**Kick-off memo: exchangeable power module chassis**

When an inverter fails, our cabinet customers lose a shift. They need a power module chassis: the whole power stage of an air-cooled three-phase inverter, hoisted up, slid into the drive cabinet and bolted in as one unit. We plan 1,500 a year. Works cost should be about €2,500, with tooling spread over three years.

**Duty**
- 510 to 750 V DC in, about 450 A. Out: 3 x 380 A, continuous.
- The cabinet blows 0.35 m³/s of air upwards, at 40 °C.
- Link capacitance 8.5 mF nominal or more.
- Under 60 V within 5 minutes of isolation at 750 V.
- A shorted semiconductor must disconnect itself from both DC bars.
- Open equipment, insulated to IEC 61800-5-1.

**Handling**
- At most 75 kg, lifted by two crane hooks.
- Drawn out by hand with 300 N. Brackets and motor terminals must stand 150 N from a hand.

**Cabinet interfaces (mm)**

x runs along the slide, positive towards the service door; y runs across; z is up from the slide rails.
- Room: 600 along x, 400 along y, 900 high.
- Slide rails along x, centred on y 12 and 198.
- Frame face at x 245, with M6 threads at (y, z) = (-25, 17), (235, 17) and (-87, 565).
- Touch cover: one M6 screw at (y, z) = (-32, 613).
- DC bars, M12 at y -80: minus face at x -113, z 648; plus face at x 26, z 699.
- Motor bars, M10 at x -150, 0 and 150, z 785, face at y 179, tightened to 45 Nm.

Fan, controller, pre-charging and touch cover belong to the cabinet.

**Shop and suppliers**

We have machining, welding, painting, press brakes, laser and punching, plus wiring and test bays. Regular suppliers do castings, extrusions, stampings, mouldings, plating, heat sinks, die cutting, circuit boards and catalogue electrical parts.

## Design

**What the currents and the bay ask for**

The link sits at up to 750 V, so I take 1,200 V half-bridge modules, one per phase. I expect about 3 kW of loss at 380 A. Warming 0.35 m³/s of air by that heat raises it 3,000 / (1.1 x 1,007 x 0.35) = 8 K, so the air supply is ample and the sink surface is the problem. For copper I set myself 5 A/mm²: 90 mm² for the 450 A poles and 76 mm² for a phase.

Capacitors come next. Film types for 8.5 mF would cost several times as much as electrolytics, and €2,500 doesn't allow that. Common electrolytics are rated 450 V, so I put two in series. With 3,300 µF cans a pair gives 1.65 mF. Five pairs reach only 8.25 mF; six give 9.9 mF. That makes twelve cans, 76 across and 130 long.

**Cans below, sink above, one plane for every terminal**

The motor bars are at the top, so the modules belong there too. With the cans above the sink, the output bars would have to pass a 266 mm bank, and the cans would stand in the exhaust. I put the cans at the bottom, in three rows of four, where they get the 40 °C inlet air.

Depth then settles itself. The cans lie front to back on a tray, and their terminals end at y 166. The modules are 17 high, so the sink's mounting face goes to y 149 and all DC terminals share one plane. That leaves room for 18 mm of base and 117 mm of fin.

A flat laminated bus can now join everything. Separate bars 40 wide and 25 apart are simpler, but over 350 mm I estimate 0.15 µH. Turning off 540 A in 0.2 µs would add 400 V to the 750 V, almost the modules' whole rating. Plates with 0.5 mm of film between them avoid that, and a snubber on each module takes the remainder. The plates are 1.9 thick. A finger to a module is 30 wide, 57 mm², and carries 380 / √2 = 270 A, or 4.7 A/mm².

**Getting both poles through fuses**

The DC bars arrive on the front side, high up. Each pole runs down a feed bar, through a 500 A, 1,000 V fuse, and along a level rail to the left edge. There a link passes back to the bus. The poles have to cross, so the minus feed bar steps forward and passes 25 mm in front of the plus one. An insulating sleeve and cup hold it there.

The bars are 3.42 copper, nickel plated, with pressed-in nuts, because nobody can hold a nut behind them. Moulded posts and supports carry them, so the fuse ceramic takes no bar load. The posts stand on a 3 mm aluminium plate behind a window in the face. It weighs 0.8 kg where steel of that thickness would weigh 2.4.

**A sink with enough surface**

Between the side walls I can fit 474 mm. An extrusion with fins about ten times as deep as their gap gives some 35 fins and 1.9 m². Skiving allows 2 mm fins at 8 mm pitch: 60 fins, 2 x 60 x 0.117 x 0.236 = 3.3 m². I take the skived sink. Foam strips close the slot in front of the fin tips, and a folded polycarbonate baffle closes the way behind, so the air goes through the fins.

**A box that can be hoisted and slid**

The housing is one sheet folded to a U: face and two sides. A welded frame with panels would add welding and straightening for no gain. All the sheet parts together have about 1.5 m², so each extra millimetre of thickness costs 12 kg. At 3 mm the unit would reach 76 kg, over the limit; I use 1.9 mm galvanised steel.

The sides have 20 mm hook holes at y 95, almost over the estimated centre of mass. Small lanced rests take the weight of the tray and the sink carrier while the fitter starts the screws. Two runners sit on the cabinet's rails, and their end tabs stop against the frame.

Brackets that hands reach are 3.42 mm S355. The grip's pull acts 34 mm below its screws: 300 x 34 / (119 x 3.42² / 6) = 44 MPa. The lug is worst, with 150 x 46 / (17 x 3.42² / 6) = 208 MPa at its slot under a push, against a yield of 355.

Motor bolts are a different matter. Their 45 Nm must not reach the modules, so each output bar is screwed to its own moulded support. The two screws are 40 apart and take 1,125 N each.

**Emptying the link**

A resistor across each half of the bank shares the voltage and discharges it. With cans 20 % high and the resistor 5 % high, 4.7 kΩ takes 296 s to fall to 60 V, too near 300. With 3.9 kΩ it takes 4,095 x 0.02376 x ln 12.5 = 246 s. Each then gives off 375² / 3,900 = 36 W, so both are screwed to the sink.

**Making 1,500 a year**

Dedicated press tools would eat the tooling money, so sheet parts are laser cut or turret punched, then folded. That asks for one thickness per part, a bend radius of one thickness, and holes clear of the bends. Formed and tapped collars save loose nuts. The plus plate needs embossed cups, so it goes on the turret; the other copper is laser cut.

Only the repeated insulators get moulds, in flame-retardant glass-filled PBT and PA6, with draft and cored bosses. Films, guard, stud cover and strips are cut on steel-rule dies. Modules, cans, fuses, sensors, resistors, relay, plugs and fasteners are catalogue parts.

**Building it up**

Runners, brackets and the plate with its posts go on the housing first. The sink is built up on its carrier with modules, driver boards, sensors, output bars and wiring, then runs in from the rear onto its rests. The can bank follows, then the bus brackets and the grip. Next come the front panels, supports, rails and feed bars, then links and bus. The terminal screws are all started before any is tightened. Lower panel, harness outlet and rear cover close the box; fuses, guard and stud cover come last.

**Check against the brief**

- 450 A in and 380 A out, in 40 °C air: to be tested. I estimate about 142 °C at the hottest chips at 750 V, against 150, which is a thin margin. The 500 A fuses run at 90 % of their rating, so their temperature needs testing too, once the maker's derating for 40 °C air and highly loaded bars is worked out; it may call for a larger fuse.
- Link voltage: not shown for each half of the bank. The 5 % resistors leave up to 750 x 1.05 / 2 = 394 V on one, against 450, but charging cans 20 % low against 20 % high puts all 450 V there, and unequal leakage can add to it. Each unit needs cans of closer capacitance.
- Capacitance: met, 9.9 mF nominal against 8.5.
- Discharge: met by calculation, 246 s at worst tolerances against 300.
- Disconnection from both bars: a fuse in each pole; clearing to be tested.
- IEC 61800-5-1: to be tested. The links keep 9.1 mm to the housing, but the can studs have only 5 mm to the tray. A supply with an earthed phase would need 5.5 mm in air, so the buyer must say how it is earthed; the tray's holes may have to grow.
- Mass: met, 63 kg against 75.
- Room: met, about 522 x 354 x 800 over cables, tabs and terminals, in 600 x 400 x 900.
- Slide rails, frame, cover, DC and motor bar positions: met, within 0.4 mm.
- Hooks: 309 N a side gives 8 MPa of shear above the hole; met by calculation for a vertical pull. Slanting slings would bend the sides inwards, which is to be tested. The unit therefore hangs from a spreader beam with its hooks 488 apart, as far as the holes. I send a bought beam, rated for 100 kg, with each customer's first unit, and the lifting instructions allow no other way. Neither is in the model yet.
- Hand loads: met by calculation for the brackets and for the output bars, 66 MPa against 180 in half-hard copper, which the drawing must call for. The lug is worst: 208 MPa when pushed, and 150 x 80 / (25.5 x 3.42² / 6) = 241 MPa at its front screw when pulled outwards. The 1.9 mm wall behind the lug must still be worked out for these 12 Nm. The moulded supports behind the motor terminals and the sheet that holds them are to be tested. Whether 300 N moves the unit depends on the rails: it allows a friction coefficient of 0.49. To be tested.
- 45 Nm on the motor bolts: to be tested.
- Cost: not costed. Electrolytic cans and folded sheet serve it. Parts, and tooling over 4,500 units, must be priced before release.

Some weak spots stay open, and their cures must be in place before release. At one screw hole the minus rail narrows to 87 mm², 5.2 A/mm², and must gain 1 mm of height. Can ripple is an estimated 28 to 38 A, so their life relies on the inlet air and needs working out from the maker's ratings, then testing. The cans have no polarity key, and the twelve must match in length within about 0.3 mm, which their maker has yet to be asked for. A reversed can may burst, so the test bay must first charge each link to 60 V at most, with the rear cover still off to reach the middle plate, at a small, limited current in a closed cell, and reject it if either half stays near zero volts. The signal cables are unscreened, as there is no room for the wider bends of screened ones. If noise tests fail, the harness must be rerouted to make that room. The guard must come off for a fuse change. Bare measuring studs would stand 11.6 mm out of the live rails, within a hand's reach. A folded polycarbonate cover on the right side therefore closes them and the rail ends round them. It has a 6 mm probe hole over each stud, whose end lies 3 mm deep, so that the link can be proved dead before the guard comes off. The cover is open towards the fuses and hides their lower bolts, so it must come off with the guard. A blown fuse cuts the studs off from the DC bars, which must be proved dead at their own bolts too. The module pin positions must be checked against the maker's drawing before boards are ordered.

design.py (build123d, millimetres) builds the pieces and their assembly, and ends with product, the parts list, where each made piece names the folder of its shop programs. Its other words: bodies: what moves as one, the first standing still; joins: how the copies of a body hold; cables: drawn only; order: each copy with the way it comes from, and how far; part_of: the larger machine; in_place: wound, tied or threaded where it sits; yearly: how many are made in a year; spec: the ratings, loads, sizes and flows of such a product. Part 1 of 2:

FILE: design.py
"""Power block of a chassis inverter: 510 to 750 V DC in, 3 x 380 A out, air cooled."""
from math import ceil, cos, pi, radians, sin, tan

from build123d import *


# ---- Stock. Every bend has an inside radius of one thickness.
T, CU, PLATE_T = 1.9, 3.42, 3.04                 # steel sheet, copper bar, aluminium plate
BRACKET_T = 3.42                                 # the brackets on the right side
BUS_T, FILM_T, GUARD_T, STRIP_T = 1.9, 0.5, 2, 1
CLEAR = {4: 4.5, 4.8: 5.5, 5: 5.5, 5.5: 6, 6: 6.6, 10: 11}     # screw: its clearance hole
CLINCH = {4: (5.4, 7.9, 2, 0.9), 5: (6.4, 8.7, 2, 0.9), 6: (8.7, 11, 4, 0.9),   # PEM type S: hole, body, height, shank length
          8: (10.5, 12.7, 5.5, 1.4), 10: (14, 17.4, 7.5, 2.2), 12: (17, 20.6, 8.5, 3)}   # M10 keeps 13.5 from an edge, M12 16
KNURL = 0.08                                     # crests stand 0.3 over their holes and cut into the sheet; drawn as set
CONTACT = {6: (6.1, 12, 1.2), 8: (8.2, 16, 1.4), 10: (10.2, 20, 1.6)}          # conical washers, drawn tightened flat
TAP_DRILL = {4: 3.3, 5: 4.2, 6: 5}
COLLAR_H, CSK_DEPTH = 1.4, 1.4                   # height of tapped collars, depth of countersinks
CSK_D = {4: 9, 5: 11.2}                          # heads of ISO 10642

# ---- Housing. Its face lies on y = 0; places are (x, z) on the face and (y, z) on the sides.
HALF, HEIGHT = 245, 770
DEPTH = 210
INNER = HALF - T
FIT = 0.4                                        # play on each side where one folded piece nests in another
WINDOW = ((-230, 230), (365, 552))
CAN_WINDOW, BEAD_WINDOW, FIN_WINDOW = ((-205, 205), (22, 325)), ((-162, 208), (594, 615)), ((-205, 205), (665, 715))
LINK_NOTCH_TOP = 493
OUTLET_AT, OUTLET_W, OUTLET_CLAMP = (172, 420), 26, (70, 385)  # the harness is laid into a slot from the rear
CRANE_AT, CRANE_D = (95, 750), 20                # a hook hole in each side, over the centre of mass
REST_W, REST_L, REST_SLOT = 8, 6, 4              # lanced rests, on which tray and carrier seat before they are screwed
EARTH_AT = (110, 350)                            # M8 for the cabinet's protective conductor
PLATE_SCREWS = [(x, 559) for x in (-225, -122, 122, 225)] + [(x, 356) for x in (-122, 122)]
TOP_Z, TOP_NOTCH, FLANGE = 651, (-234, 721), 25
TOP_SCREWS = {1: [(15, 670), (15, 755)], -1: [(15, 735), (15, 755)]}
CROSS = ((-192, 221), (566, 649))
CROSS_SCREWS = [(-150, 640), (123, 640)]
SPARE_HOLES = [(-84, 575), (38, 575), (160, 575), (84, 631), (206, 631)]
BEAD_AT, BEAD_L, BEAD_W, BEAD_H = (23, 604.5), 348, 6, 3
LOWER_TOP, LOWER_LIP = 345, 9
LOWER_SCREWS = [(x, z) for x in (-176, 162) for z in (32, 305)] + [(-82, 169), (14, 169)]
RAIL_Y, RAIL_TAB, RAIL_HOLES = (-16, 40), 26, [(-122, -12), (122, -12)]
RAIL_SCREW_Z = 17
RAIL_SCREWS = [(y, RAIL_SCREW_Z) for y in (16, 31)]
REAR_RAIL_SCREWS = [(DEPTH - y, z) for y, z in RAIL_SCREWS]
LUG_SCREWS, ANGLE_SCREWS = [(14, 606), (31, 606)], [(14, 565), (31, 565)]
BRACKET_BACK, BRACKET_OUT = 40, 267
GRIP_Y, GRIP_Z, GRIP_SCREW_Z = (20, 150), (50, 75, 102), 92    # lip, top and the leg on the wall
COVER_SCREWS = [(196, z) for z in (60, 385, 710)]

# ---- Insulators, and the front faces of the bars that stand on them
POST_D, POST_PILOT, POST_WEB, POST_DRAFT, PAIR = 12, 4.4, 3, 0.6, 25
PEG_D, PEG_OFF, PEG_L = 4, 9, 1.8                # a peg under each post keeps it from turning
SHORT, MIDDLE, LONG = 25, 48, 58
SHORT_PILOT = 3.8                                # short posts take 4.8 screws, the others 5.5
BACK_Y, RAILS_Y, TAP_Y = (T - h - CU for h in (SHORT, MIDDLE, LONG))
FEED_Y = -60
CROSSING_Y = FEED_Y - SHORT - CU
SUPPORTS, SUPPORT_SIZE, SUPPORT_HOLE = [(-151, 603), (-11, 603)], (70, 76), (18, 22.5)
SUPPORT_H, SUPPORT_R, SUPPORT_WALL, SUPPORT_DRAFT = -FEED_Y - CU - T, 12, 2.5, 1.5
BOSS_D, BOSS_PILOT_DEPTH = 11, 17
SUPPORT_BOSSES = [(-s * SUPPORT_HOLE[0], s * SUPPORT_HOLE[1]) for s in (1, -1)]
BOSS_SCREWS = [[(x + dx, z + dz) for dx, dz in SUPPORT_BOSSES] for x, z in SUPPORTS]
FLOOR_SCREWS = [(x - dx, z + dz) for x, z in SUPPORTS for dx, dz in SUPPORT_BOSSES]
CUP_D, CUP_H, CUP_FLOOR, SPIGOT_D, SPIGOT_L, SLEEVE_D, CUP_HOLE = 27, 10, 2.5, 10.6, 15, 18, 11
FEED_CUP, RAIL_CUP = (2, 531), (190, 471)
PLUS_Z, MINUS_Z = (438, 486), (368, 427)         # edges of the two rails
PLUS_POSTS, MINUS_POSTS = ([(x + k * PAIR, z) for x in (-178, -64) for k in (0, 1)] for z in (461, 415))
MINUS_POSTS += [(38, MINUS_POSTS[0][1])]         # behind the fuse, where its bolt twists the rail
FEED_POSTS, TAP_POSTS = [(74 + k * PAIR, 538) for k in (0, 1)], [(202, 393 + k * PAIR) for k in (0, 1)]
RAIL_LEFT, RAIL_RIGHT, RAIL_END_Y = -236, 221, -14
STUD_D, STUD_L = 5, 15
PLUS_STUD, MINUS_STUD = (-50, 473), (-38, 413)
MINUS_FLANGE, PLUS_FLANGE = -113, 26             # faces for the cabinet's DC bars, M12
MINUS_NUT, PLUS_NUT, FEED_TIP = (-80, 648), (-80, 699), -96

# ---- Fuses: DIN 43653 size 2, M10 at 110 centres
FUSE_W, FUSE_H, FUSE_BOLTS, FUSE_L, BLADE_T, BLADE_W = 60, 58, 110, 136, 6, 25
MINUS_FUSE, PLUS_FUSE = (60, -68, 459), (136, -60, 490)
BLADE_REACH = 16                                 # a bar's flange runs so far past the bolt
BACKING, BACKING_SCREWS = ((14, 110), (422, 489)), [(21, 474), (21, 445), (101, 474), (101, 430)]
GUARD_X, GUARD_Z, GUARD_FRONT, GUARD_SCREWS = (32, 186), 386.5, -108, [(82, 397.5), (161, 397.5)]
GUARD_LIP, KEY_HOLE = 406, 10.5                  # the left screw and its key go through the lip
STUD_COVER, PROBE_HOLE = (190, -66, 365, 500), 6               # left edge, front, bottom and top
STUD_COVER_SCREWS = [(17, 385), (17, 480)]
STRIP_Z, STRIP_SCREWS = (313, 496), [(17, 325), (17, 484)]
RELAY_AT, RELAY_EARS, RELAY_H = (-190, 510), [(-28, 17), (28, 17)], 32
RELAY_TABS = [(-11, 7), (8, 9), (-10, -6), (7, -5)]
RELAY_SCREWS = [(RELAY_AT[0] + x, RELAY_AT[1] + z) for x, z in RELAY_EARS]
WIRE_ENTRY = 2                                   # a lead ends so deep in its plug

# ---- Capacitor bank and laminated bus
TRAY_Y, TRAY_Z, STANDOFF_D = 28, (20, 340), 10
TRAY_SCREWS, TRAY_RESTS = [(TRAY_Y + 13, z) for z in (GRIP_SCREW_Z, 290)], [(TRAY_Y + 9, z) for z in (130, 255)]
CAN_D, CAN_L, CAN_POST, CAN_PITCH = 76, 130, 6, 31.7
CAN_SEAT_D, CAN_SEAT_H, CAN_HOLE = 40, 2, 22     # an embossed seat lifts each can clear of the standoffs' heads
CAN_SHOULDER, CAN_NUT_H = 1.4, 16                # a nylon cap nut clamps it there; the shoulder ends inside the sheet
CAN_Y = TRAY_Y + CAN_SEAT_H
CAN_ROWS, CAN_INNER, CAN_OUTER = (75, 170, 265), 50, 150
CANS = [(s * x, z) for s in (-1, 1) for x in (CAN_INNER, CAN_OUTER) for z in CAN_ROWS]
CAN_PLUS = [(s * (CAN_INNER - CAN_PITCH / 2), z) for s in (-1, 1) for z in CAN_ROWS]
CAN_MINUS = [(s * (CAN_OUTER + CAN_PITCH / 2), z) for s in (-1, 1) for z in CAN_ROWS]
CAN_MID = [(s * x, z) for s in (-1, 1) for x in (CAN_INNER + CAN_PITCH / 2, CAN_OUTER - CAN_PITCH / 2) for z in CAN_ROWS]
BUS_Y = CAN_Y + CAN_L + CAN_POST                 # the plane of all terminals
BUS_HALF, BUS_Z, MID_HALF, MID_TOP = 185, (50, 490), 148, 290
CREEPAGE = 10                                    # over the film from plus to minus; half of it to the middle plate
DIMPLE_D, DIMPLE_H = 13, BUS_T + FILM_T
FILM_HOLE = 19
BUS_HOLE = FILM_HOLE + CREEPAGE + 1
FINGER_W, LINK_SLOT, JOGGLE = 30, 9, 15          # a finger carries 270 A; the slots take up the links' length
TERMINAL_PITCH, LINK_W, LINK_SCREW_Y, LINK_SCREW_X, TAB_END, TAB_W = 22, 40, -31, -207, -220, 48
PLUS_LINK, MINUS_LINK = 462, 397
LEDGE_Y, LEDGE_Z, LEDGE_L, BUS_POST_X, EAR_W = BUS_Y - SHORT, 200, 280, 208, 24        # a bracket on each side carries the bus on three posts
BUS_POSTS = [(BUS_POST_X, LEDGE_Z + k * 115) for k in (-1, 0, 1)]
BUS_EARS = [(s * x, z) for s in (1, -1) for x, z in BUS_POSTS]
LEDGE_SCREWS = [(LEDGE_Y - 14, z) for z in (GRIP_SCREW_Z, 2 * LEDGE_Z - GRIP_SCREW_Z)]
GRIP_SCREWS = [TRAY_SCREWS[0], LEDGE_SCREWS[0]]
LUGS = [CAN_MID[2], CAN_PLUS[2], CAN_MID[8], CAN_MINUS[5]]     # the resistors' lugs, which stand up through the films' holes
STRAP_T, LUG_OFF, LUG_L = 0.8, 8.5, 18

# ---- Heat sink, switches and output
MODULE_H, MODULE_Z, PHASES, TERMINAL_ROW, MODULE_FLANGE = 17, 590, (-150, 0, 150), 68.5, 6
MODULE_HOLES = [(x, z) for x in (-25, 25) for z in (-55, 55)]  # 62 x 122 half-bridge case
SINK_Y, SINK_Z, SINK_BASE = BUS_Y - MODULE_H, (504, 740), 18
FIN_T, FIN_PITCH, FIN_H, FINS, THREAD_DEPTH, DRILL_DEPTH = 2, 8, 117, 60, 12, 14.5
SINK_HALF = ((FINS - 1) * FIN_PITCH + FIN_T) / 2
CARRIER_Z = (492, HEIGHT - 2 * T)                # above that, a lip stiffens it under the terminal supports
CARRIER_SCREWS, CARRIER_RESTS = [(SINK_Y + 14, z) for z in (520, 630, 757)], [(SINK_Y + 11, z) for z in (560, 690)]
SINK_LOW, SINK_HIGH = ([(x, z) for x in (-215, -78, 78, 215)] for z in (530, 728))
MODULE_SCREWS = [(p + x, MODULE_Z + z) for p in PHASES for x, z in MODULE_HOLES]
DC_PLUS, DC_MINUS = ([(p + s * TERMINAL_PITCH / 2, MODULE_Z - TERMINAL_ROW) for p in PHASES] for s in (-1, 1))
AC_SCREWS = [(p + s * TERMINAL_PITCH / 2, MODULE_Z + TERMINAL_ROW) for p in PHASES for s in (1, -1)]
OUTPUT_W, OUTPUT_HEAD, OUTPUT_TOP, OUTPUT_Y = 36, 56, 800, SINK_Y + T + SHORT
OUTPUT_NUT_Z = OUTPUT_TOP - 15                   # for the motor bar's M10 bolt
ANCHOR_Z, ANCHOR_SIZE, ANCHOR_R = 757, (100, 26), 6            # the terminal supports, which take that bolt's torque
ANCHOR_BOSSES, ANCHOR_HOLES = ([(s * x, 0) for s in (1, -1)] for x in (20, 37))
ANCHOR_TAPS, ANCHOR_SCREWS = ([(p + x, ANCHOR_Z) for p in PHASES for x, _ in holes] for holes in (ANCHOR_BOSSES, ANCHOR_HOLES))
BAFFLE_Z, BAFFLE_SCREWS = SINK_Z[1] + 2, [(p, SINK_HIGH[0][1]) for p in PHASES]
SEAL_W, OUTLET_SEAL, INLET_SEAL = 15, 18, 14     # foam shuts the slot before the fin tips, which sink in by a third; drawn unsqueezed
SENSOR_Z, SENSOR_EAR, EAR_T = 705, 40, 4
SENSOR_SCREWS = [(p + s * SENSOR_EAR, SENSOR_Z) for p in PHASES for s in (1, -1)]
RESISTORS, RESISTOR_HOLE = [(-75, MODULE_Z), (75, MODULE_Z)], (18.5, 17.5)
RESISTOR_SCREWS = [(x - s * RESISTOR_HOLE[0], z + s * RESISTOR_HOLE[1]) for x, z in RESISTORS for s in (1, -1)]
SINK_THREADS = {6: SINK_LOW + SINK_HIGH, 5: MODULE_SCREWS + SENSOR_SCREWS + BAFFLE_SCREWS, 4: RESISTOR_SCREWS}
BOARD_SIZE, BOARD_T, BOARD_PLUG, PIN_HOLE = (108, 102), 1.6, (0, 36), 1.6
# EconoDUAL 3 case: posts on 58 x 94.5 for 2.5 tapping screws, and pins along both long edges
BOARD_HOLES, PIN_ROW = [(x, y) for x in (-29, 29) for y in (-47.25, 47.25)], 29.2
MODULE_PINS = {1: (-PIN_ROW, -9.5), 2: (-PIN_ROW, -13.35),     # lower gate and emitter
               5: (PIN_ROW, -40), 6: (PIN_ROW, -36.2),         # thermistor
               7: (PIN_ROW, 13.35), 8: (PIN_ROW, 17.15), 9: (PIN_ROW, 40)}     # upper gate, emitter and collector

# ---- Cable ways behind the modules
PILLAR_D, PILLAR_L = 7.1, 30
DUCT_Y, DUCT_Z, DUCT_W, DUCT_HALF, DUCT_WALL = SINK_Y + PILLAR_L, 658, 25, 190, 1.5
DUCT_SCREWS, CLAMP_SCREWS = [(x, DUCT_Z) for x in (-100, 100)], [(228, z) for z in (600, 505)]
CLAMP_OFF, CLAMP_R, CLAMP_T = 17, 12, 1.5        # from screw to loop, outside of the loop, band
OUTLET_CLAMP_R = 14.3 / 2 + CLAMP_T              # the clamp beyond the grommet is narrower than the bundle, and takes its pull
SIGNAL_D, BEND_R = 6.5, 22                       # unscreened signal cable, and the harness's bends: over 3 diameters
SIGNAL_RISE, DUCT_RUN_IN = 35, 62                # each rises from its board's plug, and slants into the duct
FILM_BACK, BUS_CLIP_Z = BUS_Y + 2 * DIMPLE_H, (470, 395, 320)

SIDE_HOLES = RAIL_SCREWS + REAR_RAIL_SCREWS + TRAY_SCREWS + LEDGE_SCREWS + CARRIER_SCREWS + COVER_SCREWS
BRACKET_SCREWS = RAIL_SCREWS + REAR_RAIL_SCREWS + LUG_SCREWS + ANGLE_SCREWS + GRIP_SCREWS
SIDE_SCREWS = [(s, p) for s in (1, -1) for p in SIDE_HOLES if s < 0 or p not in BRACKET_SCREWS]

FRONT, BACK = (0, -1, 0), (0, 1, 0)
FOOT = (Align.CENTER, Align.CENTER, Align.MIN)


def facing(y, points, way=FRONT):
    """Places on a plane parallel to the face, with z along way and y upward."""
    return [Plane((x, y, z), x_dir=(-way[1], 0, 0), z_dir=way).location for x, z in points]


def siding(x, points, way):
    """Places on a plane parallel to the sides, with z to the right (1) or the left (-1)."""
    return [Plane((x, y, z), x_dir=(0, way, 0), z_dir=(way, 0, 0)).location for y, z in points]


def both_sides(x, points, way=1):
    return siding(x, points, way) + siding(-x, points, -way)


def pair(at, z):
    return [(at, z + s * TERMINAL_PITCH / 2) for s in (-1, 1)]


def bolt(fuse, end):
    """(y, z) of a fuse's upper (1) or lower (-1) bolt."""
    return fuse[1], fuse[2] + end * FUSE_BOLTS / 2


def seat(fuse):
    """x of the face on which a fuse's blades lie."""
    return fuse[0] - BLADE_T / 2


def section(points, t, plane):
    """The section of a bent sheet about its middle line."""
    with BuildSketch(plane) as sketch:
        with BuildLine():
            FilletPolyline(*points, radius=1.5 * t)
        trace(line_width=t)
    return sketch.sketch


def fold(points, t, z):
    """A sheet with upright bends, from its middle line in plan."""
    extrude(section(points, t, Plane.XY.offset(z[0])), z[1] - z[0], dir=(0, 0, 1))


def outline(points, plane):
    """A polygon; a third number rounds that corner."""
    with BuildSketch(plane) as sketch:
        Polygon(*[p[:2] for p in points], align=None)
        for x, y, r in (p for p in points if len(p) == 3):
            fillet(sketch.vertices().sort_by_distance((x, y, 0))[0], r)
    return sketch.sketch


def trim(points, plane=Plane.XZ, mode=Mode.INTERSECT, reach=HEIGHT):
    extrude(outline(points, plane), reach, both=True, mode=mode)


def block(x, y, z, mode=Mode.ADD):
    with Locations((min(x), min(y), min(z))):
        Box(*(abs(b - a) for a, b in (x, y, z)), align=Align.MIN, mode=mode)


def pierce(places, d):
    with Locations(*places):
        Cylinder(d / 2, 8, mode=Mode.SUBTRACT)


def slots(places, length, width, angle=0):
    with BuildSketch(*places) as sketch:
        SlotOverall(length, width, rotation=angle)
    extrude(sketch.sketch, 4, both=True, mode=Mode.SUBTRACT)


def collars(places, d):
    """Drawn and tapped collars."""
    with Locations(*places):
        Cylinder((d + T) / 2, COLLAR_H, align=FOOT)
    pierce(places, d)


def post_holes(y, points, d):
    """A hole for each post's screw, and one below it for its peg."""
    pierce(facing(y, points), CLEAR[d])
    pierce(facing(y, [(x, z - PEG_OFF) for x, z in points]), CLEAR[PEG_D])


def countersinks(places, d):
    with Locations(*places):
        CounterSinkHole(CSK_D[d] / 2 - CSK_DEPTH, CSK_D[d] / 2, T + 1, 90)


def emboss(place, length, width, h, t):
    """A dimple or bead that rises h from place, with walls at 45 degrees."""
    for drop, mode in ((0, Mode.ADD), (t, Mode.SUBTRACT)):
        with BuildSketch(Plane(place).offset(-drop)) as root:
            Circle(width / 2 + h) if length == width else SlotOverall(length + 2 * h, width + 2 * h)
        extrude(root.sketch, h, taper=45, mode=mode)


def turned(profile):
    """A round piece from its (radius, z) profile."""
    with BuildPart() as piece:
        revolve(outline(profile, Plane.XZ), Axis.Z)
    return piece.part


def slope(height, angle):
    return height * tan(radians(angle))


# ---- Sheet steel
def make_housing():
    with BuildPart() as housing:
        side = HALF - T / 2
        fold([(-side, DEPTH), (-side, T / 2), (side, T / 2), (side, DEPTH)], T, (T, HEIGHT))
        for x, z in (WINDOW, CAN_WINDOW, BEAD_WINDOW, FIN_WINDOW):
            block(x, (0, T), z, Mode.SUBTRACT)
        block((-HALF, WINDOW[0][0]), (0, 8), (WINDOW[1][0], LINK_NOTCH_TOP), Mode.SUBTRACT)
        pierce(facing(0, PLATE_SCREWS) + both_sides(HALF, SIDE_HOLES), CLEAR[5])
        pierce(facing(0, CROSS_SCREWS), CLINCH[4][0])
        pierce(facing(0, [(203, 559)]), 3)
        pierce(both_sides(HALF, [CRANE_AT]), CRANE_D)
        block((INNER, HALF), (OUTLET_AT[0] - OUTLET_W / 2, DEPTH), (OUTLET_AT[1] - OUTLET_W / 2, OUTLET_AT[1] + OUTLET_W / 2), Mode.SUBTRACT)
        for s in (1, -1):
            for y, z in TRAY_RESTS + CARRIER_RESTS:            # each is given by its upper rear edge
                block((s * INNER, s * HALF), (y - REST_W, y), (z - T, z - T / 2 - REST_L), Mode.SUBTRACT)
                block((s * INNER, s * (side - REST_L)), (y - REST_W, y), (z - T, z))
        pierce(siding(HALF, [EARTH_AT], 1), CLINCH[8][0])
        collars(facing(T, FLOOR_SCREWS + SPARE_HOLES, BACK) + siding(-INNER, TOP_SCREWS[-1], 1)
                + siding(INNER, TOP_SCREWS[1] + LUG_SCREWS + ANGLE_SCREWS + STUD_COVER_SCREWS + [OUTLET_CLAMP], -1), 5)
        collars(siding(-INNER, STRIP_SCREWS, 1), 4)
    return housing.part


def make_top_panel():
    with BuildPart() as panel:
        side, (x, z) = HALF + FIT + T / 2, TOP_NOTCH
        fold([(-side, FLANGE), (-side, -T / 2), (side, -T / 2), (side, FLANGE)], T, (TOP_Z, HEIGHT))
        trim([(-side - T, z), (x, z, 6), (x, TOP_Z, 4), (side + T, TOP_Z), (side + T, HEIGHT), (-side - T, HEIGHT)])
        pierce([at for s in (1, -1) for at in siding(s * HALF, TOP_SCREWS[s], s)], CLEAR[5])
    return panel.part


def make_cross_panel():
    with BuildPart() as panel:
        block(CROSS[0], (-T, 0), CROSS[1])
        emboss(*facing(0, [BEAD_AT], BACK), BEAD_L, BEAD_W, BEAD_H, T)
        pierce(facing(0, FLOOR_SCREWS + SPARE_HOLES), CLEAR[5])
        countersinks(facing(-T, CROSS_SCREWS), 4)
    return panel.part


def make_lower_panel():
    with BuildPart() as panel:
        extrude(section([(-LOWER_LIP, 1.5 * T), (-T / 2, 1.5 * T), (-T / 2, LOWER_TOP)], T, Plane.YZ), INNER, both=True)
        countersinks(facing(-T, LOWER_SCREWS), 5)
    return panel.part

def make_bottom_rail():
    with BuildPart() as rail:
        side, tab_front = INNER - FIT - T / 2, 7
        extrude(section([(-side, RAIL_TAB), (-side, T / 2), (side, T / 2), (side, RAIL_TAB)], T, Plane.XZ.offset(-tab_front)),
                RAIL_Y[1] - tab_front, dir=BACK)
        block((-INNER + 3 * T, INNER - 3 * T), (RAIL_Y[0], tab_front), (0, T))
        block((-HALF + 1, HALF - 1), (RAIL_Y[0], tab_front - 4), (0, T))
        pierce(RAIL_HOLES, 4)
        collars(both_sides(side - T / 2, RAIL_SCREWS, -1), 5)
    return rail.part

def make_end_tab():
    with BuildPart() as tab:
        t = BRACKET_T
        extrude(section([(HALF + t / 2, RAIL_TAB), (HALF + t / 2, t / 2), (BRACKET_OUT, t / 2)], t, Plane.XZ), BRACKET_BACK, both=True)
        trim([(HALF, -36), (HALF + t, -36), (HALF + t, -14), (BRACKET_OUT, -14, 3), (BRACKET_OUT, BRACKET_BACK, 3), (HALF, BRACKET_BACK)], Plane.XY)
        block((HALF, BRACKET_OUT), (-BRACKET_BACK, -14), (0, 8), Mode.SUBTRACT)
        pierce(siding(HALF, RAIL_SCREWS, 1), CLEAR[5])
        pierce(siding(HALF, [(-25, RAIL_SCREW_Z)], 1), CLEAR[6])       # retaining screw
    return tab.part


def make_lug():
    with BuildPart() as lug:
        extrude(outline([(-70, 591, 3), (BRACKET_BACK, 591, 3), (BRACKET_BACK, 622, 3), (-70, 622, 3)], Plane.YZ.offset(HALF)), BRACKET_T, dir=(1, 0, 0))
        pierce(siding(HALF, LUG_SCREWS, 1), CLEAR[5])
        pierce(siding(HALF, [(-32, 613)], 1), CLEAR[6])        # for the cabinet's cover
        slots(siding(HALF, [(-20, 603)], 1), 14, CLEAR[6], 90)
    return lug.part


def make_angle():
    with BuildPart() as angle:
        t, front, low, top = BRACKET_T, -96, 557, 582
        extrude(section([(HALF + t / 2, low), (HALF + t / 2, top - t / 2), (BRACKET_OUT, top - t / 2)], t, Plane.XZ), -front, both=True)
        trim([(front, low, 3), (BRACKET_BACK, low, 3), (BRACKET_BACK, top), (front, top)], Plane.YZ)
        pierce(siding(HALF, ANGLE_SCREWS, 1), CLEAR[5])
        pierce(siding(HALF, [(-32, 566), (-77, 566)], 1), 3.5)
        pierce(siding(HALF, [(-87, 565)], 1), CLEAR[6])        # retaining screw
    return angle.part


def make_grip():
    with BuildPart() as grip:
        t, (lip, top, leg) = BRACKET_T, GRIP_Z
        wall, out = HALF + t / 2, BRACKET_OUT - t / 2
        extrude(section([(wall, leg), (wall, top - t / 2), (out, top - t / 2), (out, lip)], t, Plane.XZ.offset(-GRIP_Y[0])), GRIP_Y[1] - GRIP_Y[0], dir=BACK)
        trim([(y, z, 3) for y, z in zip(GRIP_Y + GRIP_Y[::-1], (lip, lip, leg, leg))], Plane.YZ)
        pierce(siding(HALF, GRIP_SCREWS, 1), CLEAR[5])
    return grip.part


def make_mounting_plate():
    with BuildPart() as plate:
        half, low, top, notch = 236, 347, 568, -218            # edges behind the housing
        extrude(outline([(notch, low, 3), (half, low, 3), (half, top, 3), (-half, top, 3), (-half, LINK_NOTCH_TOP + 4, 3),
                         (notch, LINK_NOTCH_TOP + 4, 3)], Plane.XZ.offset(-T)), PLATE_T, dir=BACK)
        post_holes(T, PLUS_POSTS + MINUS_POSTS + TAP_POSTS, 5.5)
        post_holes(T, FEED_POSTS, 4.8)
        pierce(facing(T, [(187, 408)]), CLEAR[5.5])
        pierce(facing(T, PLATE_SCREWS + GUARD_SCREWS + RELAY_SCREWS), CLINCH[5][0])
        pierce(facing(T, [RAIL_CUP]), CLINCH[6][0])
        pierce(facing(T, [(179, 408), (195, 408), (92, 501)]), 3.5)
    return plate.part


def channel(y, flange_end, z, screws, rests=()):
    """A web across the housing. Slots in its corners run onto the rests, and its flanges take screws through the sides."""
    side = INNER - FIT - T / 2
    fold([(-side, flange_end), (-side, y), (side, y), (side, flange_end)], T, z)
    collars(both_sides(side - T / 2, screws, -1), 5)
    for s in (1, -1):
        for end, top in rests:
            block((s * (INNER - 4 * T), s * INNER), (0, end), (top - REST_SLOT, top), Mode.SUBTRACT)


def make_tray():
    with BuildPart() as tray:
        channel(TRAY_Y - T / 2, TRAY_Y + FLANGE, TRAY_Z, TRAY_SCREWS, TRAY_RESTS)
        for s in (1, -1):
            block((s * (INNER - 4 * T), s * INNER), (0, DEPTH), (0, RAIL_TAB + 10), Mode.SUBTRACT)
        for place in facing(TRAY_Y, CANS, BACK):
            emboss(place, CAN_SEAT_D, CAN_SEAT_D, CAN_SEAT_H, T)
        pierce(facing(TRAY_Y, CANS), CAN_HOLE)
        pierce(facing(TRAY_Y, LOWER_SCREWS), STANDOFF_D)
    return tray.part


def make_carrier():
    with BuildPart() as carrier:
        y, top = SINK_Y + T / 2, HEIGHT - T / 2
        channel(y, SINK_Y + FLANGE, CARRIER_Z, CARRIER_SCREWS, CARRIER_RESTS)
        extrude(section([(y, SINK_Z[1]), (y, top), (SINK_Y - SINK_BASE, top)], T, Plane.YZ), INNER - 4 * T, both=True)
        for x in PHASES:
            block((x - 40, x + 40), (SINK_Y, BUS_Y), (MODULE_Z - 82, MODULE_Z + 82), Mode.SUBTRACT)
        for d, points in SINK_THREADS.items():
            pierce(facing(SINK_Y, points), CLEAR[d])
        pierce(facing(SINK_Y, ANCHOR_SCREWS), CLINCH[5][0])
        pierce(facing(SINK_Y, DUCT_SCREWS + CLAMP_SCREWS), PILLAR_D)
    return carrier.part


def make_bus_bracket():
    with BuildPart() as bracket:
        x, y = INNER - T / 2, LEDGE_Y - T / 2
        fold([(x, LEDGE_Y - FLANGE), (x, y), (BUS_POST_X - 10, y)], T, (LEDGE_Z - LEDGE_L / 2, LEDGE_Z + LEDGE_L / 2))
        collars(siding(INNER - T, LEDGE_SCREWS, -1), 5)
        post_holes(y, BUS_POSTS, 4.8)
    return bracket.part


def make_rear_cover():                           # it stands on the rear rail
    with BuildPart() as cover:
        channel(DEPTH - T / 2, DEPTH - FLANGE, (RAIL_TAB + 2, HEIGHT), COVER_SCREWS)
        block((-INNER + 4 * T, INNER - 4 * T), (DEPTH - T, DEPTH), (T, RAIL_TAB + 2))
    return cover.part


# ---- Copper
def make_minus_feed():
    with BuildPart() as bar:
        y, crossing, jog, flange = FEED_Y + CU / 2, CROSSING_Y + CU / 2, -60, MINUS_FLANGE - CU / 2
        x, low, top = seat(MINUS_FUSE), 500, 664
        fold([(-181, y), (jog, y), (jog, crossing), (x - CU / 2, crossing), (x - CU / 2, MINUS_FUSE[1] + BLADE_REACH)], CU, (low, 599))
        fold([(-181, y), (flange, y), (flange, FEED_TIP)], CU, (599, top))
        trim([(-134, low), (x, low), (x, 531), (27, 531), (27, 546), (23, 550), (-112, 550), (-121, 559), (-121, 599), (MINUS_FLANGE, 599),
              (MINUS_FLANGE, top), (-151, top), (-155, top - 4), (-155, 637), (-178, 637), (-181, 634), (-181, 550)])
        trim([(FEED_TIP, 590), (-72, 590), (-72, 611), (-78, 617), (FEED_TIP, 617)], Plane.YZ, Mode.SUBTRACT)
        pierce(facing(FEED_Y, BOSS_SCREWS[0]), CLEAR[5.5])
        pierce(facing(CROSSING_Y, [FEED_CUP]), CUP_HOLE)
        pierce(siding(x, [bolt(MINUS_FUSE, 1)], 1), CLINCH[10][0])
        pierce(siding(MINUS_FLANGE, [MINUS_NUT], 1), CLINCH[12][0])
        pierce(siding(MINUS_FLANGE, [(MINUS_NUT[0], 629)], 1), 10)
    return bar.part


def make_plus_feed():
    with BuildPart() as bar:
        y, back, flange = FEED_Y + CU / 2, BACK_Y + CU / 2, PLUS_FLANGE - CU / 2
        x, low, top = seat(PLUS_FUSE), 513, 715
        fold([(-42, y), (flange, y), (flange, back), (x - CU / 2, back), (x - CU / 2, PLUS_FUSE[1] - BLADE_REACH)], CU, (low, 599))
        fold([(-42, y), (flange, y), (flange, FEED_TIP)], CU, (599, top))
        trim([(-42, low), (90, low), (94, low + 4), (94, 531), (x, 531), (x, 563), (18, 563), (18, 599), (PLUS_FLANGE, 599), (PLUS_FLANGE, top),
              (-13, top), (-17, top - 4), (-17, 678), (-38, 678), (-42, 674)])
        trim([(FEED_TIP, 590), (-72, 590), (-72, 662), (-78, 668), (FEED_TIP, 668)], Plane.YZ, Mode.SUBTRACT)
        pierce(facing(FEED_Y, BOSS_SCREWS[1]), CLEAR[5.5])
        pierce(facing(BACK_Y, FEED_POSTS), CLEAR[4.8])
        pierce(facing(FEED_Y, [FEED_CUP]), CLINCH[6][0])
        pierce(siding(x, [bolt(PLUS_FUSE, 1)], 1), CLINCH[10][0])
        pierce(siding(PLUS_FLANGE, [PLUS_NUT], 1), CLINCH[12][0])
    return bar.part


def make_plus_rail():
    with BuildPart() as rail:
        y, back, left, right, x = RAILS_Y + CU / 2, BACK_Y + CU / 2, RAIL_LEFT + CU / 2, RAIL_RIGHT - CU / 2, seat(PLUS_FUSE)
        (low, top), tab, strip, ramp = PLUS_Z, (420, 449), (453, 497), -25
        start = [(left, RAIL_END_Y), (left, y), (ramp, y), (ramp + slope(back - y, 55), back)]
        fold(start + [(x - 15, back)], CU, PLUS_Z)
        fold([(70, back), (x - CU / 2, back), (x - CU / 2, PLUS_FUSE[1] - BLADE_REACH)], CU, tab)
        fold([(x - 25, back), (right, back), (right, -62)], CU, strip)
        trim([(RAIL_LEFT, low), (70, low), (70 + low - tab[0], tab[0]), (RAIL_RIGHT, tab[0]), (RAIL_RIGHT, 482), (210, 482), (210, strip[1] - 4),
              (206, strip[1]), (150, strip[1]), (150, top), (RAIL_LEFT, top)])
        pierce(facing(RAILS_Y, PLUS_POSTS), CLEAR[5.5])
        pierce(facing(BACK_Y, BACKING_SCREWS), 4)
        pierce(facing(BACK_Y, [RAIL_CUP]), CUP_HOLE)
        slots(siding(RAIL_LEFT, pair(LINK_SCREW_Y, PLUS_LINK), 1), LINK_SLOT, CLEAR[6])
        pierce(siding(x, [bolt(PLUS_FUSE, -1)], 1), CLINCH[10][0])
        pierce(siding(RAIL_RIGHT, [PLUS_STUD], 1), STUD_D)
    return rail.part


def make_minus_rail():
    with BuildPart() as rail:
        y, tap, left, right, x = RAILS_Y + CU / 2, TAP_Y + CU / 2, RAIL_LEFT + CU / 2, RAIL_RIGHT - CU / 2, seat(MINUS_FUSE)
        (low, top), slit, fork, ramp = MINUS_Z, (GUARD_Z, GUARD_Z + 4), -22, -15
        fold([(left, RAIL_END_Y), (left, y), (fork, y)], CU, MINUS_Z)
        fold([(fork, y), (x - CU / 2, y), (x - CU / 2, MINUS_FUSE[1] - BLADE_REACH)], CU, (slit[1], top))
        fold([(fork, y), (ramp, y), (ramp + slope(y - tap, 60), tap), (189, tap)], CU, (low, slit[0]))
        fold([(189, tap), (right, tap), (right, -26)], CU, MINUS_Z)
        trim([(-28, top), (-23, top - 5), (189, top - 5), (194, top)], mode=Mode.SUBTRACT)
        pierce(facing(RAILS_Y, MINUS_POSTS) + facing(TAP_Y, TAP_POSTS), CLEAR[5.5])
        slots(siding(RAIL_LEFT, pair(LINK_SCREW_Y, MINUS_LINK), 1), LINK_SLOT, CLEAR[6])
        pierce(siding(x, [bolt(MINUS_FUSE, -1)], 1), CLINCH[10][0])
        pierce(siding(RAIL_RIGHT, [MINUS_STUD], 1), STUD_D)
    return rail.part


def make_link():
    with BuildPart() as link:
        x, y = RAIL_LEFT + 1.5 * CU, BUS_Y - CU / 2
        fold([(x, LINK_SCREW_Y - 10), (x, y), (-BUS_HALF - CREEPAGE - 1, y)], CU, (-LINK_W / 2, LINK_W / 2))
        pierce(siding(x, pair(LINK_SCREW_Y, 0), 1) + facing(y, pair(LINK_SCREW_X, 0)), CLINCH[6][0])
    return link.part


def make_output_bar():
    with BuildPart() as bar:
        y, raised, z = BUS_Y + CU / 2, OUTPUT_Y + CU / 2, MODULE_Z + TERMINAL_ROW
        extrude(section([(y, z - 9), (y, z + 13), (raised, z + 13 + slope(raised - y, 60)), (raised, OUTPUT_TOP)], CU, Plane.YZ), OUTPUT_HEAD / 2, both=True)
        half = [(OUTPUT_W / 2, z - 9), (OUTPUT_W / 2, ANCHOR_Z - 10, 2), (OUTPUT_HEAD / 2, ANCHOR_Z - 10, 2), (OUTPUT_HEAD / 2, OUTPUT_TOP, 4)]
        trim(half + [(-x, *rest) for x, *rest in half[::-1]])
        pierce(facing(y, [(s * TERMINAL_PITCH / 2, z) for s in (1, -1)]), CLEAR[6])
        pierce(facing(raised, [(x, ANCHOR_Z) for x, _ in ANCHOR_BOSSES]), CLEAR[5.5])
        pierce(facing(raised, [(0, OUTPUT_NUT_Z)]), CLINCH[10][0])
    return bar.part


def bus_sheet(y, side, link):
    """A plate of the laminated bus: a tab to its link, and a finger to each module, joggled down beyond the films if need be."""
    (bottom, top), tip = BUS_Z, MODULE_Z - TERMINAL_ROW + 11
    high, low, knee = y + BUS_T / 2, BUS_Y + BUS_T / 2, top + CREEPAGE + 1
    if y == BUS_Y:
        block((TAB_END, BUS_HALF), (y, y + BUS_T), (bottom, tip))
    else:
        joggle = [(high, bottom), (high, knee), (low, knee + slope(high - low, 90 - JOGGLE)), (low, tip)]
        extrude(section(joggle, BUS_T, Plane.YZ), -TAB_END, both=True)
    edges = sorted((p + side * reach for p in PHASES for reach in (CREEPAGE / 2, CREEPAGE / 2 + FINGER_W)), reverse=True)
    fingers = [(x, z) for k, x in enumerate(edges) for z in ((tip, top) if k % 2 else (top, tip))]
    tab = [(-BUS_HALF, link + TAB_W / 2), (TAB_END, link + TAB_W / 2), (TAB_END, link - TAB_W / 2), (-BUS_HALF, link - TAB_W / 2)]
    trim(list(dict.fromkeys([(-BUS_HALF, bottom), (BUS_HALF, bottom), (BUS_HALF, top), *fingers, (-BUS_HALF, top), *tab])))


def make_plus_plate():
    with BuildPart() as plate:
        y, dimples, clear = BUS_Y + DIMPLE_H, CAN_PLUS + pair(LINK_SCREW_X, PLUS_LINK), FILM_HOLE / 2 + CREEPAGE
        bus_sheet(y, -1, PLUS_LINK)
        for place in facing(y, dimples):
            emboss(place, DIMPLE_D, DIMPLE_D, DIMPLE_H, BUS_T)
        pierce(facing(y, dimples + DC_PLUS), CLEAR[6])
        pierce(facing(y, [(x, z) for x, z in CAN_MID if abs(x) < CAN_INNER + CAN_PITCH]), BUS_HOLE)
        for s in (1, -1):
            for z in CAN_ROWS:                                 # notches round both terminals of the outer cans
                block((s * (CAN_OUTER - ceil(CAN_PITCH + BUS_HOLE) / 2), s * BUS_HALF), (0, DEPTH), (z - clear, z + clear), Mode.SUBTRACT)
    return plate.part


def make_minus_plate():
    with BuildPart() as plate:
        bus_sheet(BUS_Y, 1, MINUS_LINK)
        half, reach = MID_HALF + CREEPAGE / 2, BUS_POST_X + 10
        for _, z in BUS_POSTS:
            block((-reach, reach), (BUS_Y, BUS_Y + BUS_T), (z - EAR_W / 2, z + EAR_W / 2))
        block((-half, half), (0, DEPTH), (0, MID_TOP + CREEPAGE / 2), Mode.SUBTRACT)
        pierce(facing(BUS_Y, CAN_MINUS + DC_MINUS + pair(LINK_SCREW_X, MINUS_LINK) + BUS_EARS), CLEAR[6])
    return plate.part


def make_middle_plate():
    with BuildPart() as plate:
        block((-MID_HALF, MID_HALF), (BUS_Y, BUS_Y + BUS_T), (BUS_Z[0], MID_TOP))
        fillet(plate.edges().filter_by(Axis.Y), 4)
        pierce(facing(BUS_Y, CAN_MID), CLEAR[6])
        pierce(facing(BUS_Y, CAN_PLUS), BUS_HOLE)
    return plate.part


def make_heat_sink():
    with BuildPart() as sink:
        root = SINK_Y - SINK_BASE
        block((-SINK_HALF, SINK_HALF), (root, SINK_Y), SINK_Z)
        with Locations(*facing(root, [(0, sum(SINK_Z) / 2)])), GridLocations(FIN_PITCH, 0, FINS, 1):
            Box(FIN_T, SINK_Z[1] - SINK_Z[0], FIN_H, align=FOOT)
        for d, points in SINK_THREADS.items():
            with Locations(*facing(SINK_Y, points, BACK)):
                Hole(d / 2, THREAD_DEPTH)
                Hole(TAP_DRILL[d] / 2, DRILL_DEPTH)
    return sink.part


# ---- Insulation
def make_film():
    with BuildPart() as film:
        block((-BUS_HALF - CREEPAGE, BUS_HALF + CREEPAGE), (0, FILM_T), (BUS_Z[0] - CREEPAGE, BUS_Z[1] + CREEPAGE))
        fillet(film.edges().filter_by(Axis.Y), 4)
        pierce(facing(0, CAN_PLUS + CAN_MINUS + CAN_MID), FILM_HOLE)
    return film.part


def make_baffle():                               # it shuts the way behind the sink
    with BuildPart() as baffle:
        y = SINK_Y + T + GUARD_T / 2
        extrude(section([(y, BAFFLE_Z - 24), (y, BAFFLE_Z), (DEPTH - T - 1, BAFFLE_Z)], GUARD_T, Plane.YZ), INNER - FIT - 2 * T - 0.4, both=True)
        slots([Pos(x, OUTPUT_Y + CU / 2 + 0.5, BAFFLE_Z) for x in PHASES], OUTPUT_W + 6, 7)
        pierce(facing(y, BAFFLE_SCREWS), CLEAR[5])
        pierce(facing(y, SINK_HIGH), 13)                       # round the heads of the sink's screws
    return baffle.part


def make_backing_plate():
    with BuildPart() as plate:
        block(BACKING[0], (BACK_Y - GUARD_T, BACK_Y), BACKING[1])
        fillet(plate.edges().filter_by(Axis.Y), 1.5)
        pierce(facing(BACK_Y, BACKING_SCREWS), CLEAR[4])
    return plate.part

def make_edge_strip():
    with BuildPart() as strip:
        x, y, edge = -HALF - STRIP_T / 2, -T - STRIP_T / 2, RAIL_LEFT + 2 * CU - 0.5
        fold([(x, FLANGE), (x, y), (edge, y)], STRIP_T, STRIP_Z)
        for z in (PLUS_LINK, MINUS_LINK):
            block((RAIL_LEFT + CU - 1, edge), (y - 1, 0), (z - LINK_W / 2 - 1, z + LINK_W / 2 + 1), Mode.SUBTRACT)
        pierce(siding(x, STRIP_SCREWS, 1), CLEAR[4])
    return strip.part

def make_guard():
    with BuildPart() as guard:
        (left, right), back, front, z = GUARD_X, T - GUARD_T / 2, GUARD_FRONT + GUARD_T / 2, GUARD_Z + GUARD_T / 2
        extrude(section([(front, GUARD_LIP), (front, z), (back, z), (back, z + 19)], GUARD_T, Plane.YZ.offset(left)), right - left, dir=(1, 0, 0))
        block((left, GUARD_SCREWS[0][0] - 9), (-5, T), (GUARD_Z, z + 19), Mode.SUBTRACT)
        trim([(147, GUARD_LIP), (151, GUARD_LIP - 4), (151, z + 4), (right, z + 4), (right, GUARD_LIP)], Plane.XZ.offset(-front), Mode.SUBTRACT, GUARD_T)
        with BuildSketch(Plane.XY.offset(z)):
            with Locations(((left + right) / 2, -54)), GridLocations(29, 12, 5, 8):
                SlotOverall(23, 5)
        extrude(amount=GUARD_T, both=True, mode=Mode.SUBTRACT)
        pierce(facing(back, GUARD_SCREWS), CLEAR[5])
        pierce(facing(front, GUARD_SCREWS[:1]), KEY_HOLE)
    return guard.part


def make_stud_cover():                           # its wall stands 1 mm off the tap studs, so that a short probe reaches them
    with BuildPart() as cover:
        t, (left, front, low, top) = GUARD_T, STUD_COVER
        wall, side = RAIL_RIGHT - CU + STUD_L + 1 + t / 2, HALF + t / 2
        fold([(left, front), (wall, front), (wall, -t / 2), (side, -t / 2), (side, FLANGE)], t, (low + 3 * t, top - 3 * t))
        extrude(section([(left, low), (wall, low), (wall, top), (left, top)], t, Plane.XZ.offset(-front - 3 * t)), -front - 6 * t, dir=BACK)
        pierce(siding(wall, [PLUS_STUD, MINUS_STUD], 1), PROBE_HOLE)
        pierce(siding(HALF, STUD_COVER_SCREWS, 1), CLEAR[5])
    return cover.part


def tub_shape(size, top, r, inset):
    """The drafted outside of a support, or its hollow, inset by the wall."""
    with BuildPart() as shape:
        for z in (inset, top):
            less = inset + slope(top - z, SUPPORT_DRAFT)
            with BuildSketch(Plane.XY.offset(z)):
                RectangleRounded(*(s - 2 * less for s in size), r - less)
        loft(ruled=True)
    return shape.part


def tub(size, top, corner, bosses, holes, ribs=False):
    """A support that is screwed down through its floor, with cored bosses for the bar."""
    r, core = BOSS_D / 2, top - BOSS_PILOT_DEPTH - SUPPORT_WALL
    boss = turned([(0, 1), (r + slope(top, 1), 1), (r, top), (0, top)])
    pilot = turned([(0, top), (POST_PILOT / 2, top), (POST_PILOT / 2 - slope(BOSS_PILOT_DEPTH, POST_DRAFT), top - BOSS_PILOT_DEPTH), (0, top - BOSS_PILOT_DEPTH)])
    pin = turned([(0, 0), (3.5, 0), (3.5 - slope(core, 1), core), (0, core)])
    with BuildPart() as support:
        add(tub_shape(size, top, corner, 0))
        add(tub_shape(size, top, corner, SUPPORT_WALL), mode=Mode.SUBTRACT)
        if ribs:
            with BuildSketch(Plane.XY.offset(1)), Locations(*bosses):
                Rectangle(SUPPORT_WALL, size[1] - SUPPORT_WALL)
            extrude(amount=top - 3, taper=POST_DRAFT)
        with Locations(*bosses):
            add(boss)
            add([pilot, pin], mode=Mode.SUBTRACT)
        fillet(support.edges().filter_by_position(Axis.Z, SUPPORT_WALL, SUPPORT_WALL), 1)
        pierce(holes, CLEAR[5])
    return support.part


def make_support():
    return tub(SUPPORT_SIZE, SUPPORT_H, SUPPORT_R, SUPPORT_BOSSES, [(-x, y) for x, y in SUPPORT_BOSSES])


def make_terminal_support():
    return tub(ANCHOR_SIZE, SHORT, ANCHOR_R, ANCHOR_BOSSES, ANCHOR_HOLES, ribs=True)


def make_post(length, pilot):
    """A standoff with a blind pilot hole in each end, and a pegged toe."""
    deep = (length - POST_WEB) / 2
    mouth, floor = pilot / 2, pilot / 2 - slope(deep, POST_DRAFT)
    with BuildPart() as post:
        add(turned([(mouth, 0), (POST_D / 2 + slope(length, POST_DRAFT), 0), (POST_D / 2, length), (mouth, length),
                    (floor, length - deep), (0, length - deep), (0, deep), (floor, deep)]))
        with BuildSketch():
            SlotCenterPoint((0, 1.5 - PEG_OFF), (0, -PEG_OFF), PEG_D + 2.5)
        extrude(amount=POST_WEB, taper=1)
        with Locations((0, -PEG_OFF, -PEG_L)):
            Cylinder(PEG_D / 2, PEG_L, align=FOOT)
    return post.part


def make_cup():
    r, bore = CUP_D / 2, CLEAR[6] / 2
    return turned([(bore, CUP_FLOOR), (r - 2.6, CUP_FLOOR, 1), (r - 2.4, CUP_H), (r - 0.15, CUP_H, 0.6), (r, 0), (SPIGOT_D / 2, 0),
                   (SPIGOT_D / 2 - 0.2, -SPIGOT_L), (bore - 0.2, -SPIGOT_L)])


def make_sleeve():
    draft = slope(SHORT, POST_DRAFT)
    return turned([(CUP_HOLE / 2 + draft, 0), (SLEEVE_D / 2 + draft, 0), (SLEEVE_D / 2, SHORT), (CUP_HOLE / 2, SHORT)])


def make_driver_board():
    with BuildPart() as board:
        with BuildSketch():
            Rectangle(*BOARD_SIZE)
        extrude(amount=BOARD_T)
        pierce(BOARD_HOLES, 2.7)
        pierce(MODULE_PINS.values(), PIN_HOLE)
    return board.part


# ---- Bought units
def make_fuse_body():
    with BuildPart() as body:
        with BuildSketch():
            RectangleRounded(FUSE_W, FUSE_W, 6)
        extrude(amount=FUSE_H / 2, both=True)
        for s in (1, -1):
            block((-13, 13), (-FUSE_W / 2, -FUSE_W / 2 + 1), (s * FUSE_H / 2, s * (FUSE_H / 2 - 4)), Mode.SUBTRACT)
    return body.part


def make_fuse_contact():
    head = turned([(0, 2), (3.5, 2), (3.5, 4, 1.5), (0, 4)])
    with BuildPart() as contact:
        with BuildSketch():
            RectangleRounded(FUSE_W - 1, FUSE_W - 1, 6)
        extrude(amount=2)
        Box(BLADE_T, BLADE_W, (FUSE_L - FUSE_H) / 2, align=FOOT)
        block((-5, 5), (-FUSE_W / 2 - 7, -FUSE_W / 2 + 2), (0, 1.5))           # gripping lug
        with Locations(*[(x, y) for x in (-23, 23) for y in (-23, 23)], (-11, 0), (11, 0)):
            add(head)
        with BuildSketch(Plane.YZ), Locations((0, (FUSE_BOLTS - FUSE_H) / 2)):
            SlotOverall(14, CLEAR[10], rotation=90)
        extrude(amount=BLADE_T, both=True, mode=Mode.SUBTRACT)
    return contact.part


def make_module():
    terminals = [(s * TERMINAL_PITCH / 2, e * TERMINAL_ROW) for s in (1, -1) for e in (1, -1)]
    with BuildPart() as module:
        Box(62, 122, MODULE_FLANGE, align=FOOT)
        Box(62, 100, MODULE_H - 3.5, align=FOOT)
        block((-18.5, 18.5), (-76, 76), (3, MODULE_H - 3.5))
        with Locations(*[(x, y, 3) for x, y in terminals]):
            Box(14, 15, MODULE_H - 3, align=FOOT)
        with Locations(*BOARD_HOLES):
            Cylinder(2.6, MODULE_H, align=FOOT)
        with Locations(*MODULE_PINS.values()):
            Cylinder(0.6, MODULE_H + 3.5, align=FOOT)
        with Locations((0, 0, MODULE_H)):
            for points, d in ((terminals, 6), (BOARD_HOLES, 2.1)):
                with Locations(*points):
                    Hole(d / 2, 10)
        with Locations(*MODULE_HOLES):
            Hole(CLEAR[5] / 2)
    return module.part


def make_can():
    with BuildPart() as can:
        Cylinder(CAN_D / 2, CAN_L, align=FOOT)
        fillet(can.edges().filter_by(GeomType.CIRCLE), 2)
        with Locations((0, 0, -16)):
            Cylinder(6, 16, align=FOOT)
        with Locations(*[(s * CAN_PITCH / 2, 0, CAN_L + CAN_POST) for s in (1, -1)]):
            Cylinder(6.5, CAN_POST, align=(Align.CENTER, Align.CENTER, Align.MAX))
            Hole(3, 10)
    return can.part


def make_snubber():                              # its origin lies between the module's DC terminals
    with BuildPart() as snubber:
        block((-21, 21), (-47, -10), (5, 33))
        fillet(snubber.edges().filter_by(Axis.Y), 1.5)
    return snubber.part


def make_snubber_strap():
    with BuildPart() as strap:
        block((-6, 6), (-10, 7), (0, STRAP_T))
        block((-6, 6), (-10, STRAP_T - 10), (0, 22))
        Hole(CLEAR[6] / 2)
    return strap.part


def make_ring_lug():
    with BuildPart() as lug:
        Cylinder(6, STRAP_T, align=FOOT)
        extrude(outline([(0, 0), (7, 0, 1.6), (7, 9), (7 - STRAP_T, 9), (7 - STRAP_T, STRAP_T), (0, STRAP_T)], Plane.YZ), 2, both=True)
        with Locations((0, LUG_OFF, 8)):
            Cylinder(2.3, LUG_L - 8, align=FOOT)
        Hole(3.25)
    return lug.part


def make_sensor():
    with BuildPart() as sensor:
        Box(64, 22, 50, align=FOOT)
        Box(2 * SENSOR_EAR + 14, 16, EAR_T, align=FOOT)
        block((-20, 20), (-11, 11), (11, 43), Mode.SUBTRACT)
        with Locations((SENSOR_EAR, 0), (-SENSOR_EAR, 0)):
            Hole(CLEAR[5] / 2)
    return sensor.part


def make_resistor():
    with BuildPart() as resistor:
        Box(47, 65, EAR_T, align=FOOT)
        Box(26, 65, 25, align=FOOT)
        block((-2, 2), (-44, 44), (12, 14))
        with Locations(RESISTOR_HOLE, (-RESISTOR_HOLE[0], -RESISTOR_HOLE[1])):
            Hole(CLEAR[4] / 2)
    return resistor.part


def make_relay():
    with BuildPart() as relay:
        block((-36, 36), (-12, 23), (0, EAR_T))
        block((-35, 35), (-11, 11), (0, RELAY_H - 8))
        block((-35, -18), (-2, 11), (0, RELAY_H))
        block((-16, 14), (-11, 14), (0, RELAY_H))
        with Locations(*[(x, y, RELAY_H) for x, y in RELAY_TABS]):
            Box(6.3, 0.8, 8, align=FOOT)
        with Locations(*RELAY_EARS):
            Hole(CLEAR[5] / 2)
    return relay.part


def make_receptacle():
    with BuildPart() as sleeve:
        Box(11, 7, 17, align=FOOT)
        chamfer(sleeve.edges().filter_by(Axis.Z), 1)
        Box(6.3, 0.76, 8, align=FOOT, mode=Mode.SUBTRACT)      # its spring grips a tab of 0.8
    return sleeve.part


def make_plug(width, thick, length, poles, latches):
    """A crimp housing: its wires enter at the origin, its nose points to -z."""
    with BuildPart() as plug:
        block((-width / 2, width / 2), (-thick / 2, thick / 2), (0, -0.6 * length))
        block((1.5 - width / 2, width / 2 - 1.5), (1 - thick / 2, thick / 2 - 1), (0, -length))
        block((-3, 3), (-thick / 2 - 1.5, 0), (-4, -0.5 * length))
        for s in (1, -1) if latches else ():
            block((s * (width / 2 + 3), s * (width / 2 + 5)), (-2, 2), (2, -0.85 * length))
            block((0, s * (width / 2 + 5)), (-2, 2), (-0.7 * length, -0.85 * length))
        with Locations((0, 0, -length)), GridLocations(width / (poles + 1), 0, poles, 1):
            Box(2.5, 2.5, 12, mode=Mode.SUBTRACT)
    return plug.part


def make_fan_plug():
    with BuildPart() as plug:
        block((-7, 7), (-9, 9), (0, -36))
        block((-1, 6), (-8, 8), (-36, -48))
        with Locations((-2.5, -9, -17)), Locations(*[(0, 0, 5.5 * k) for k in range(-2, 3)]):
            Box(4, 10, 3.5, mode=Mode.SUBTRACT)
        with GridLocations(4, 0, 2, 1):
            Hole(1.1, WIRE_ENTRY)
    return plug.part


def make_signal_plug():
    with BuildPart() as plug:
        extrude(outline([(-17, 0), (17, 0), (17, -20, 2), (12, -24), (-12, -24), (-17, -20, 2)], Plane.XZ), 7.5, both=True)
        block((-12, 12), (-4, 4), (-24, -30))
        block((-19.6, 19.6), (-6, 6), (0, -3))
        with GridLocations(33.3, 0, 2, 1):                     # jack screws of D-sub shell A
            Cylinder(2.5, 9, align=FOOT)
            Cylinder(1.4, 28, align=(Align.CENTER, Align.CENTER, Align.MAX))
        with GridLocations(7, 0, 3, 1):
            Hole(3.25, WIRE_ENTRY)
    return plug.part


def make_tie():
    with BuildPart() as tie:
        Cylinder(3.5, 2.5)
        block((2.5, 7), (-2, 2), (-2, 2))
        Hole(1.7)
    return tie.part


def make_clip():
    with BuildPart() as clip:
        Box(14, 14, 1.5, align=FOOT)
        Box(12, 11, 11, align=FOOT)
        block((-4.5, 4.5), (-6, 6), (1.5, 9.5), Mode.SUBTRACT)
    return clip.part
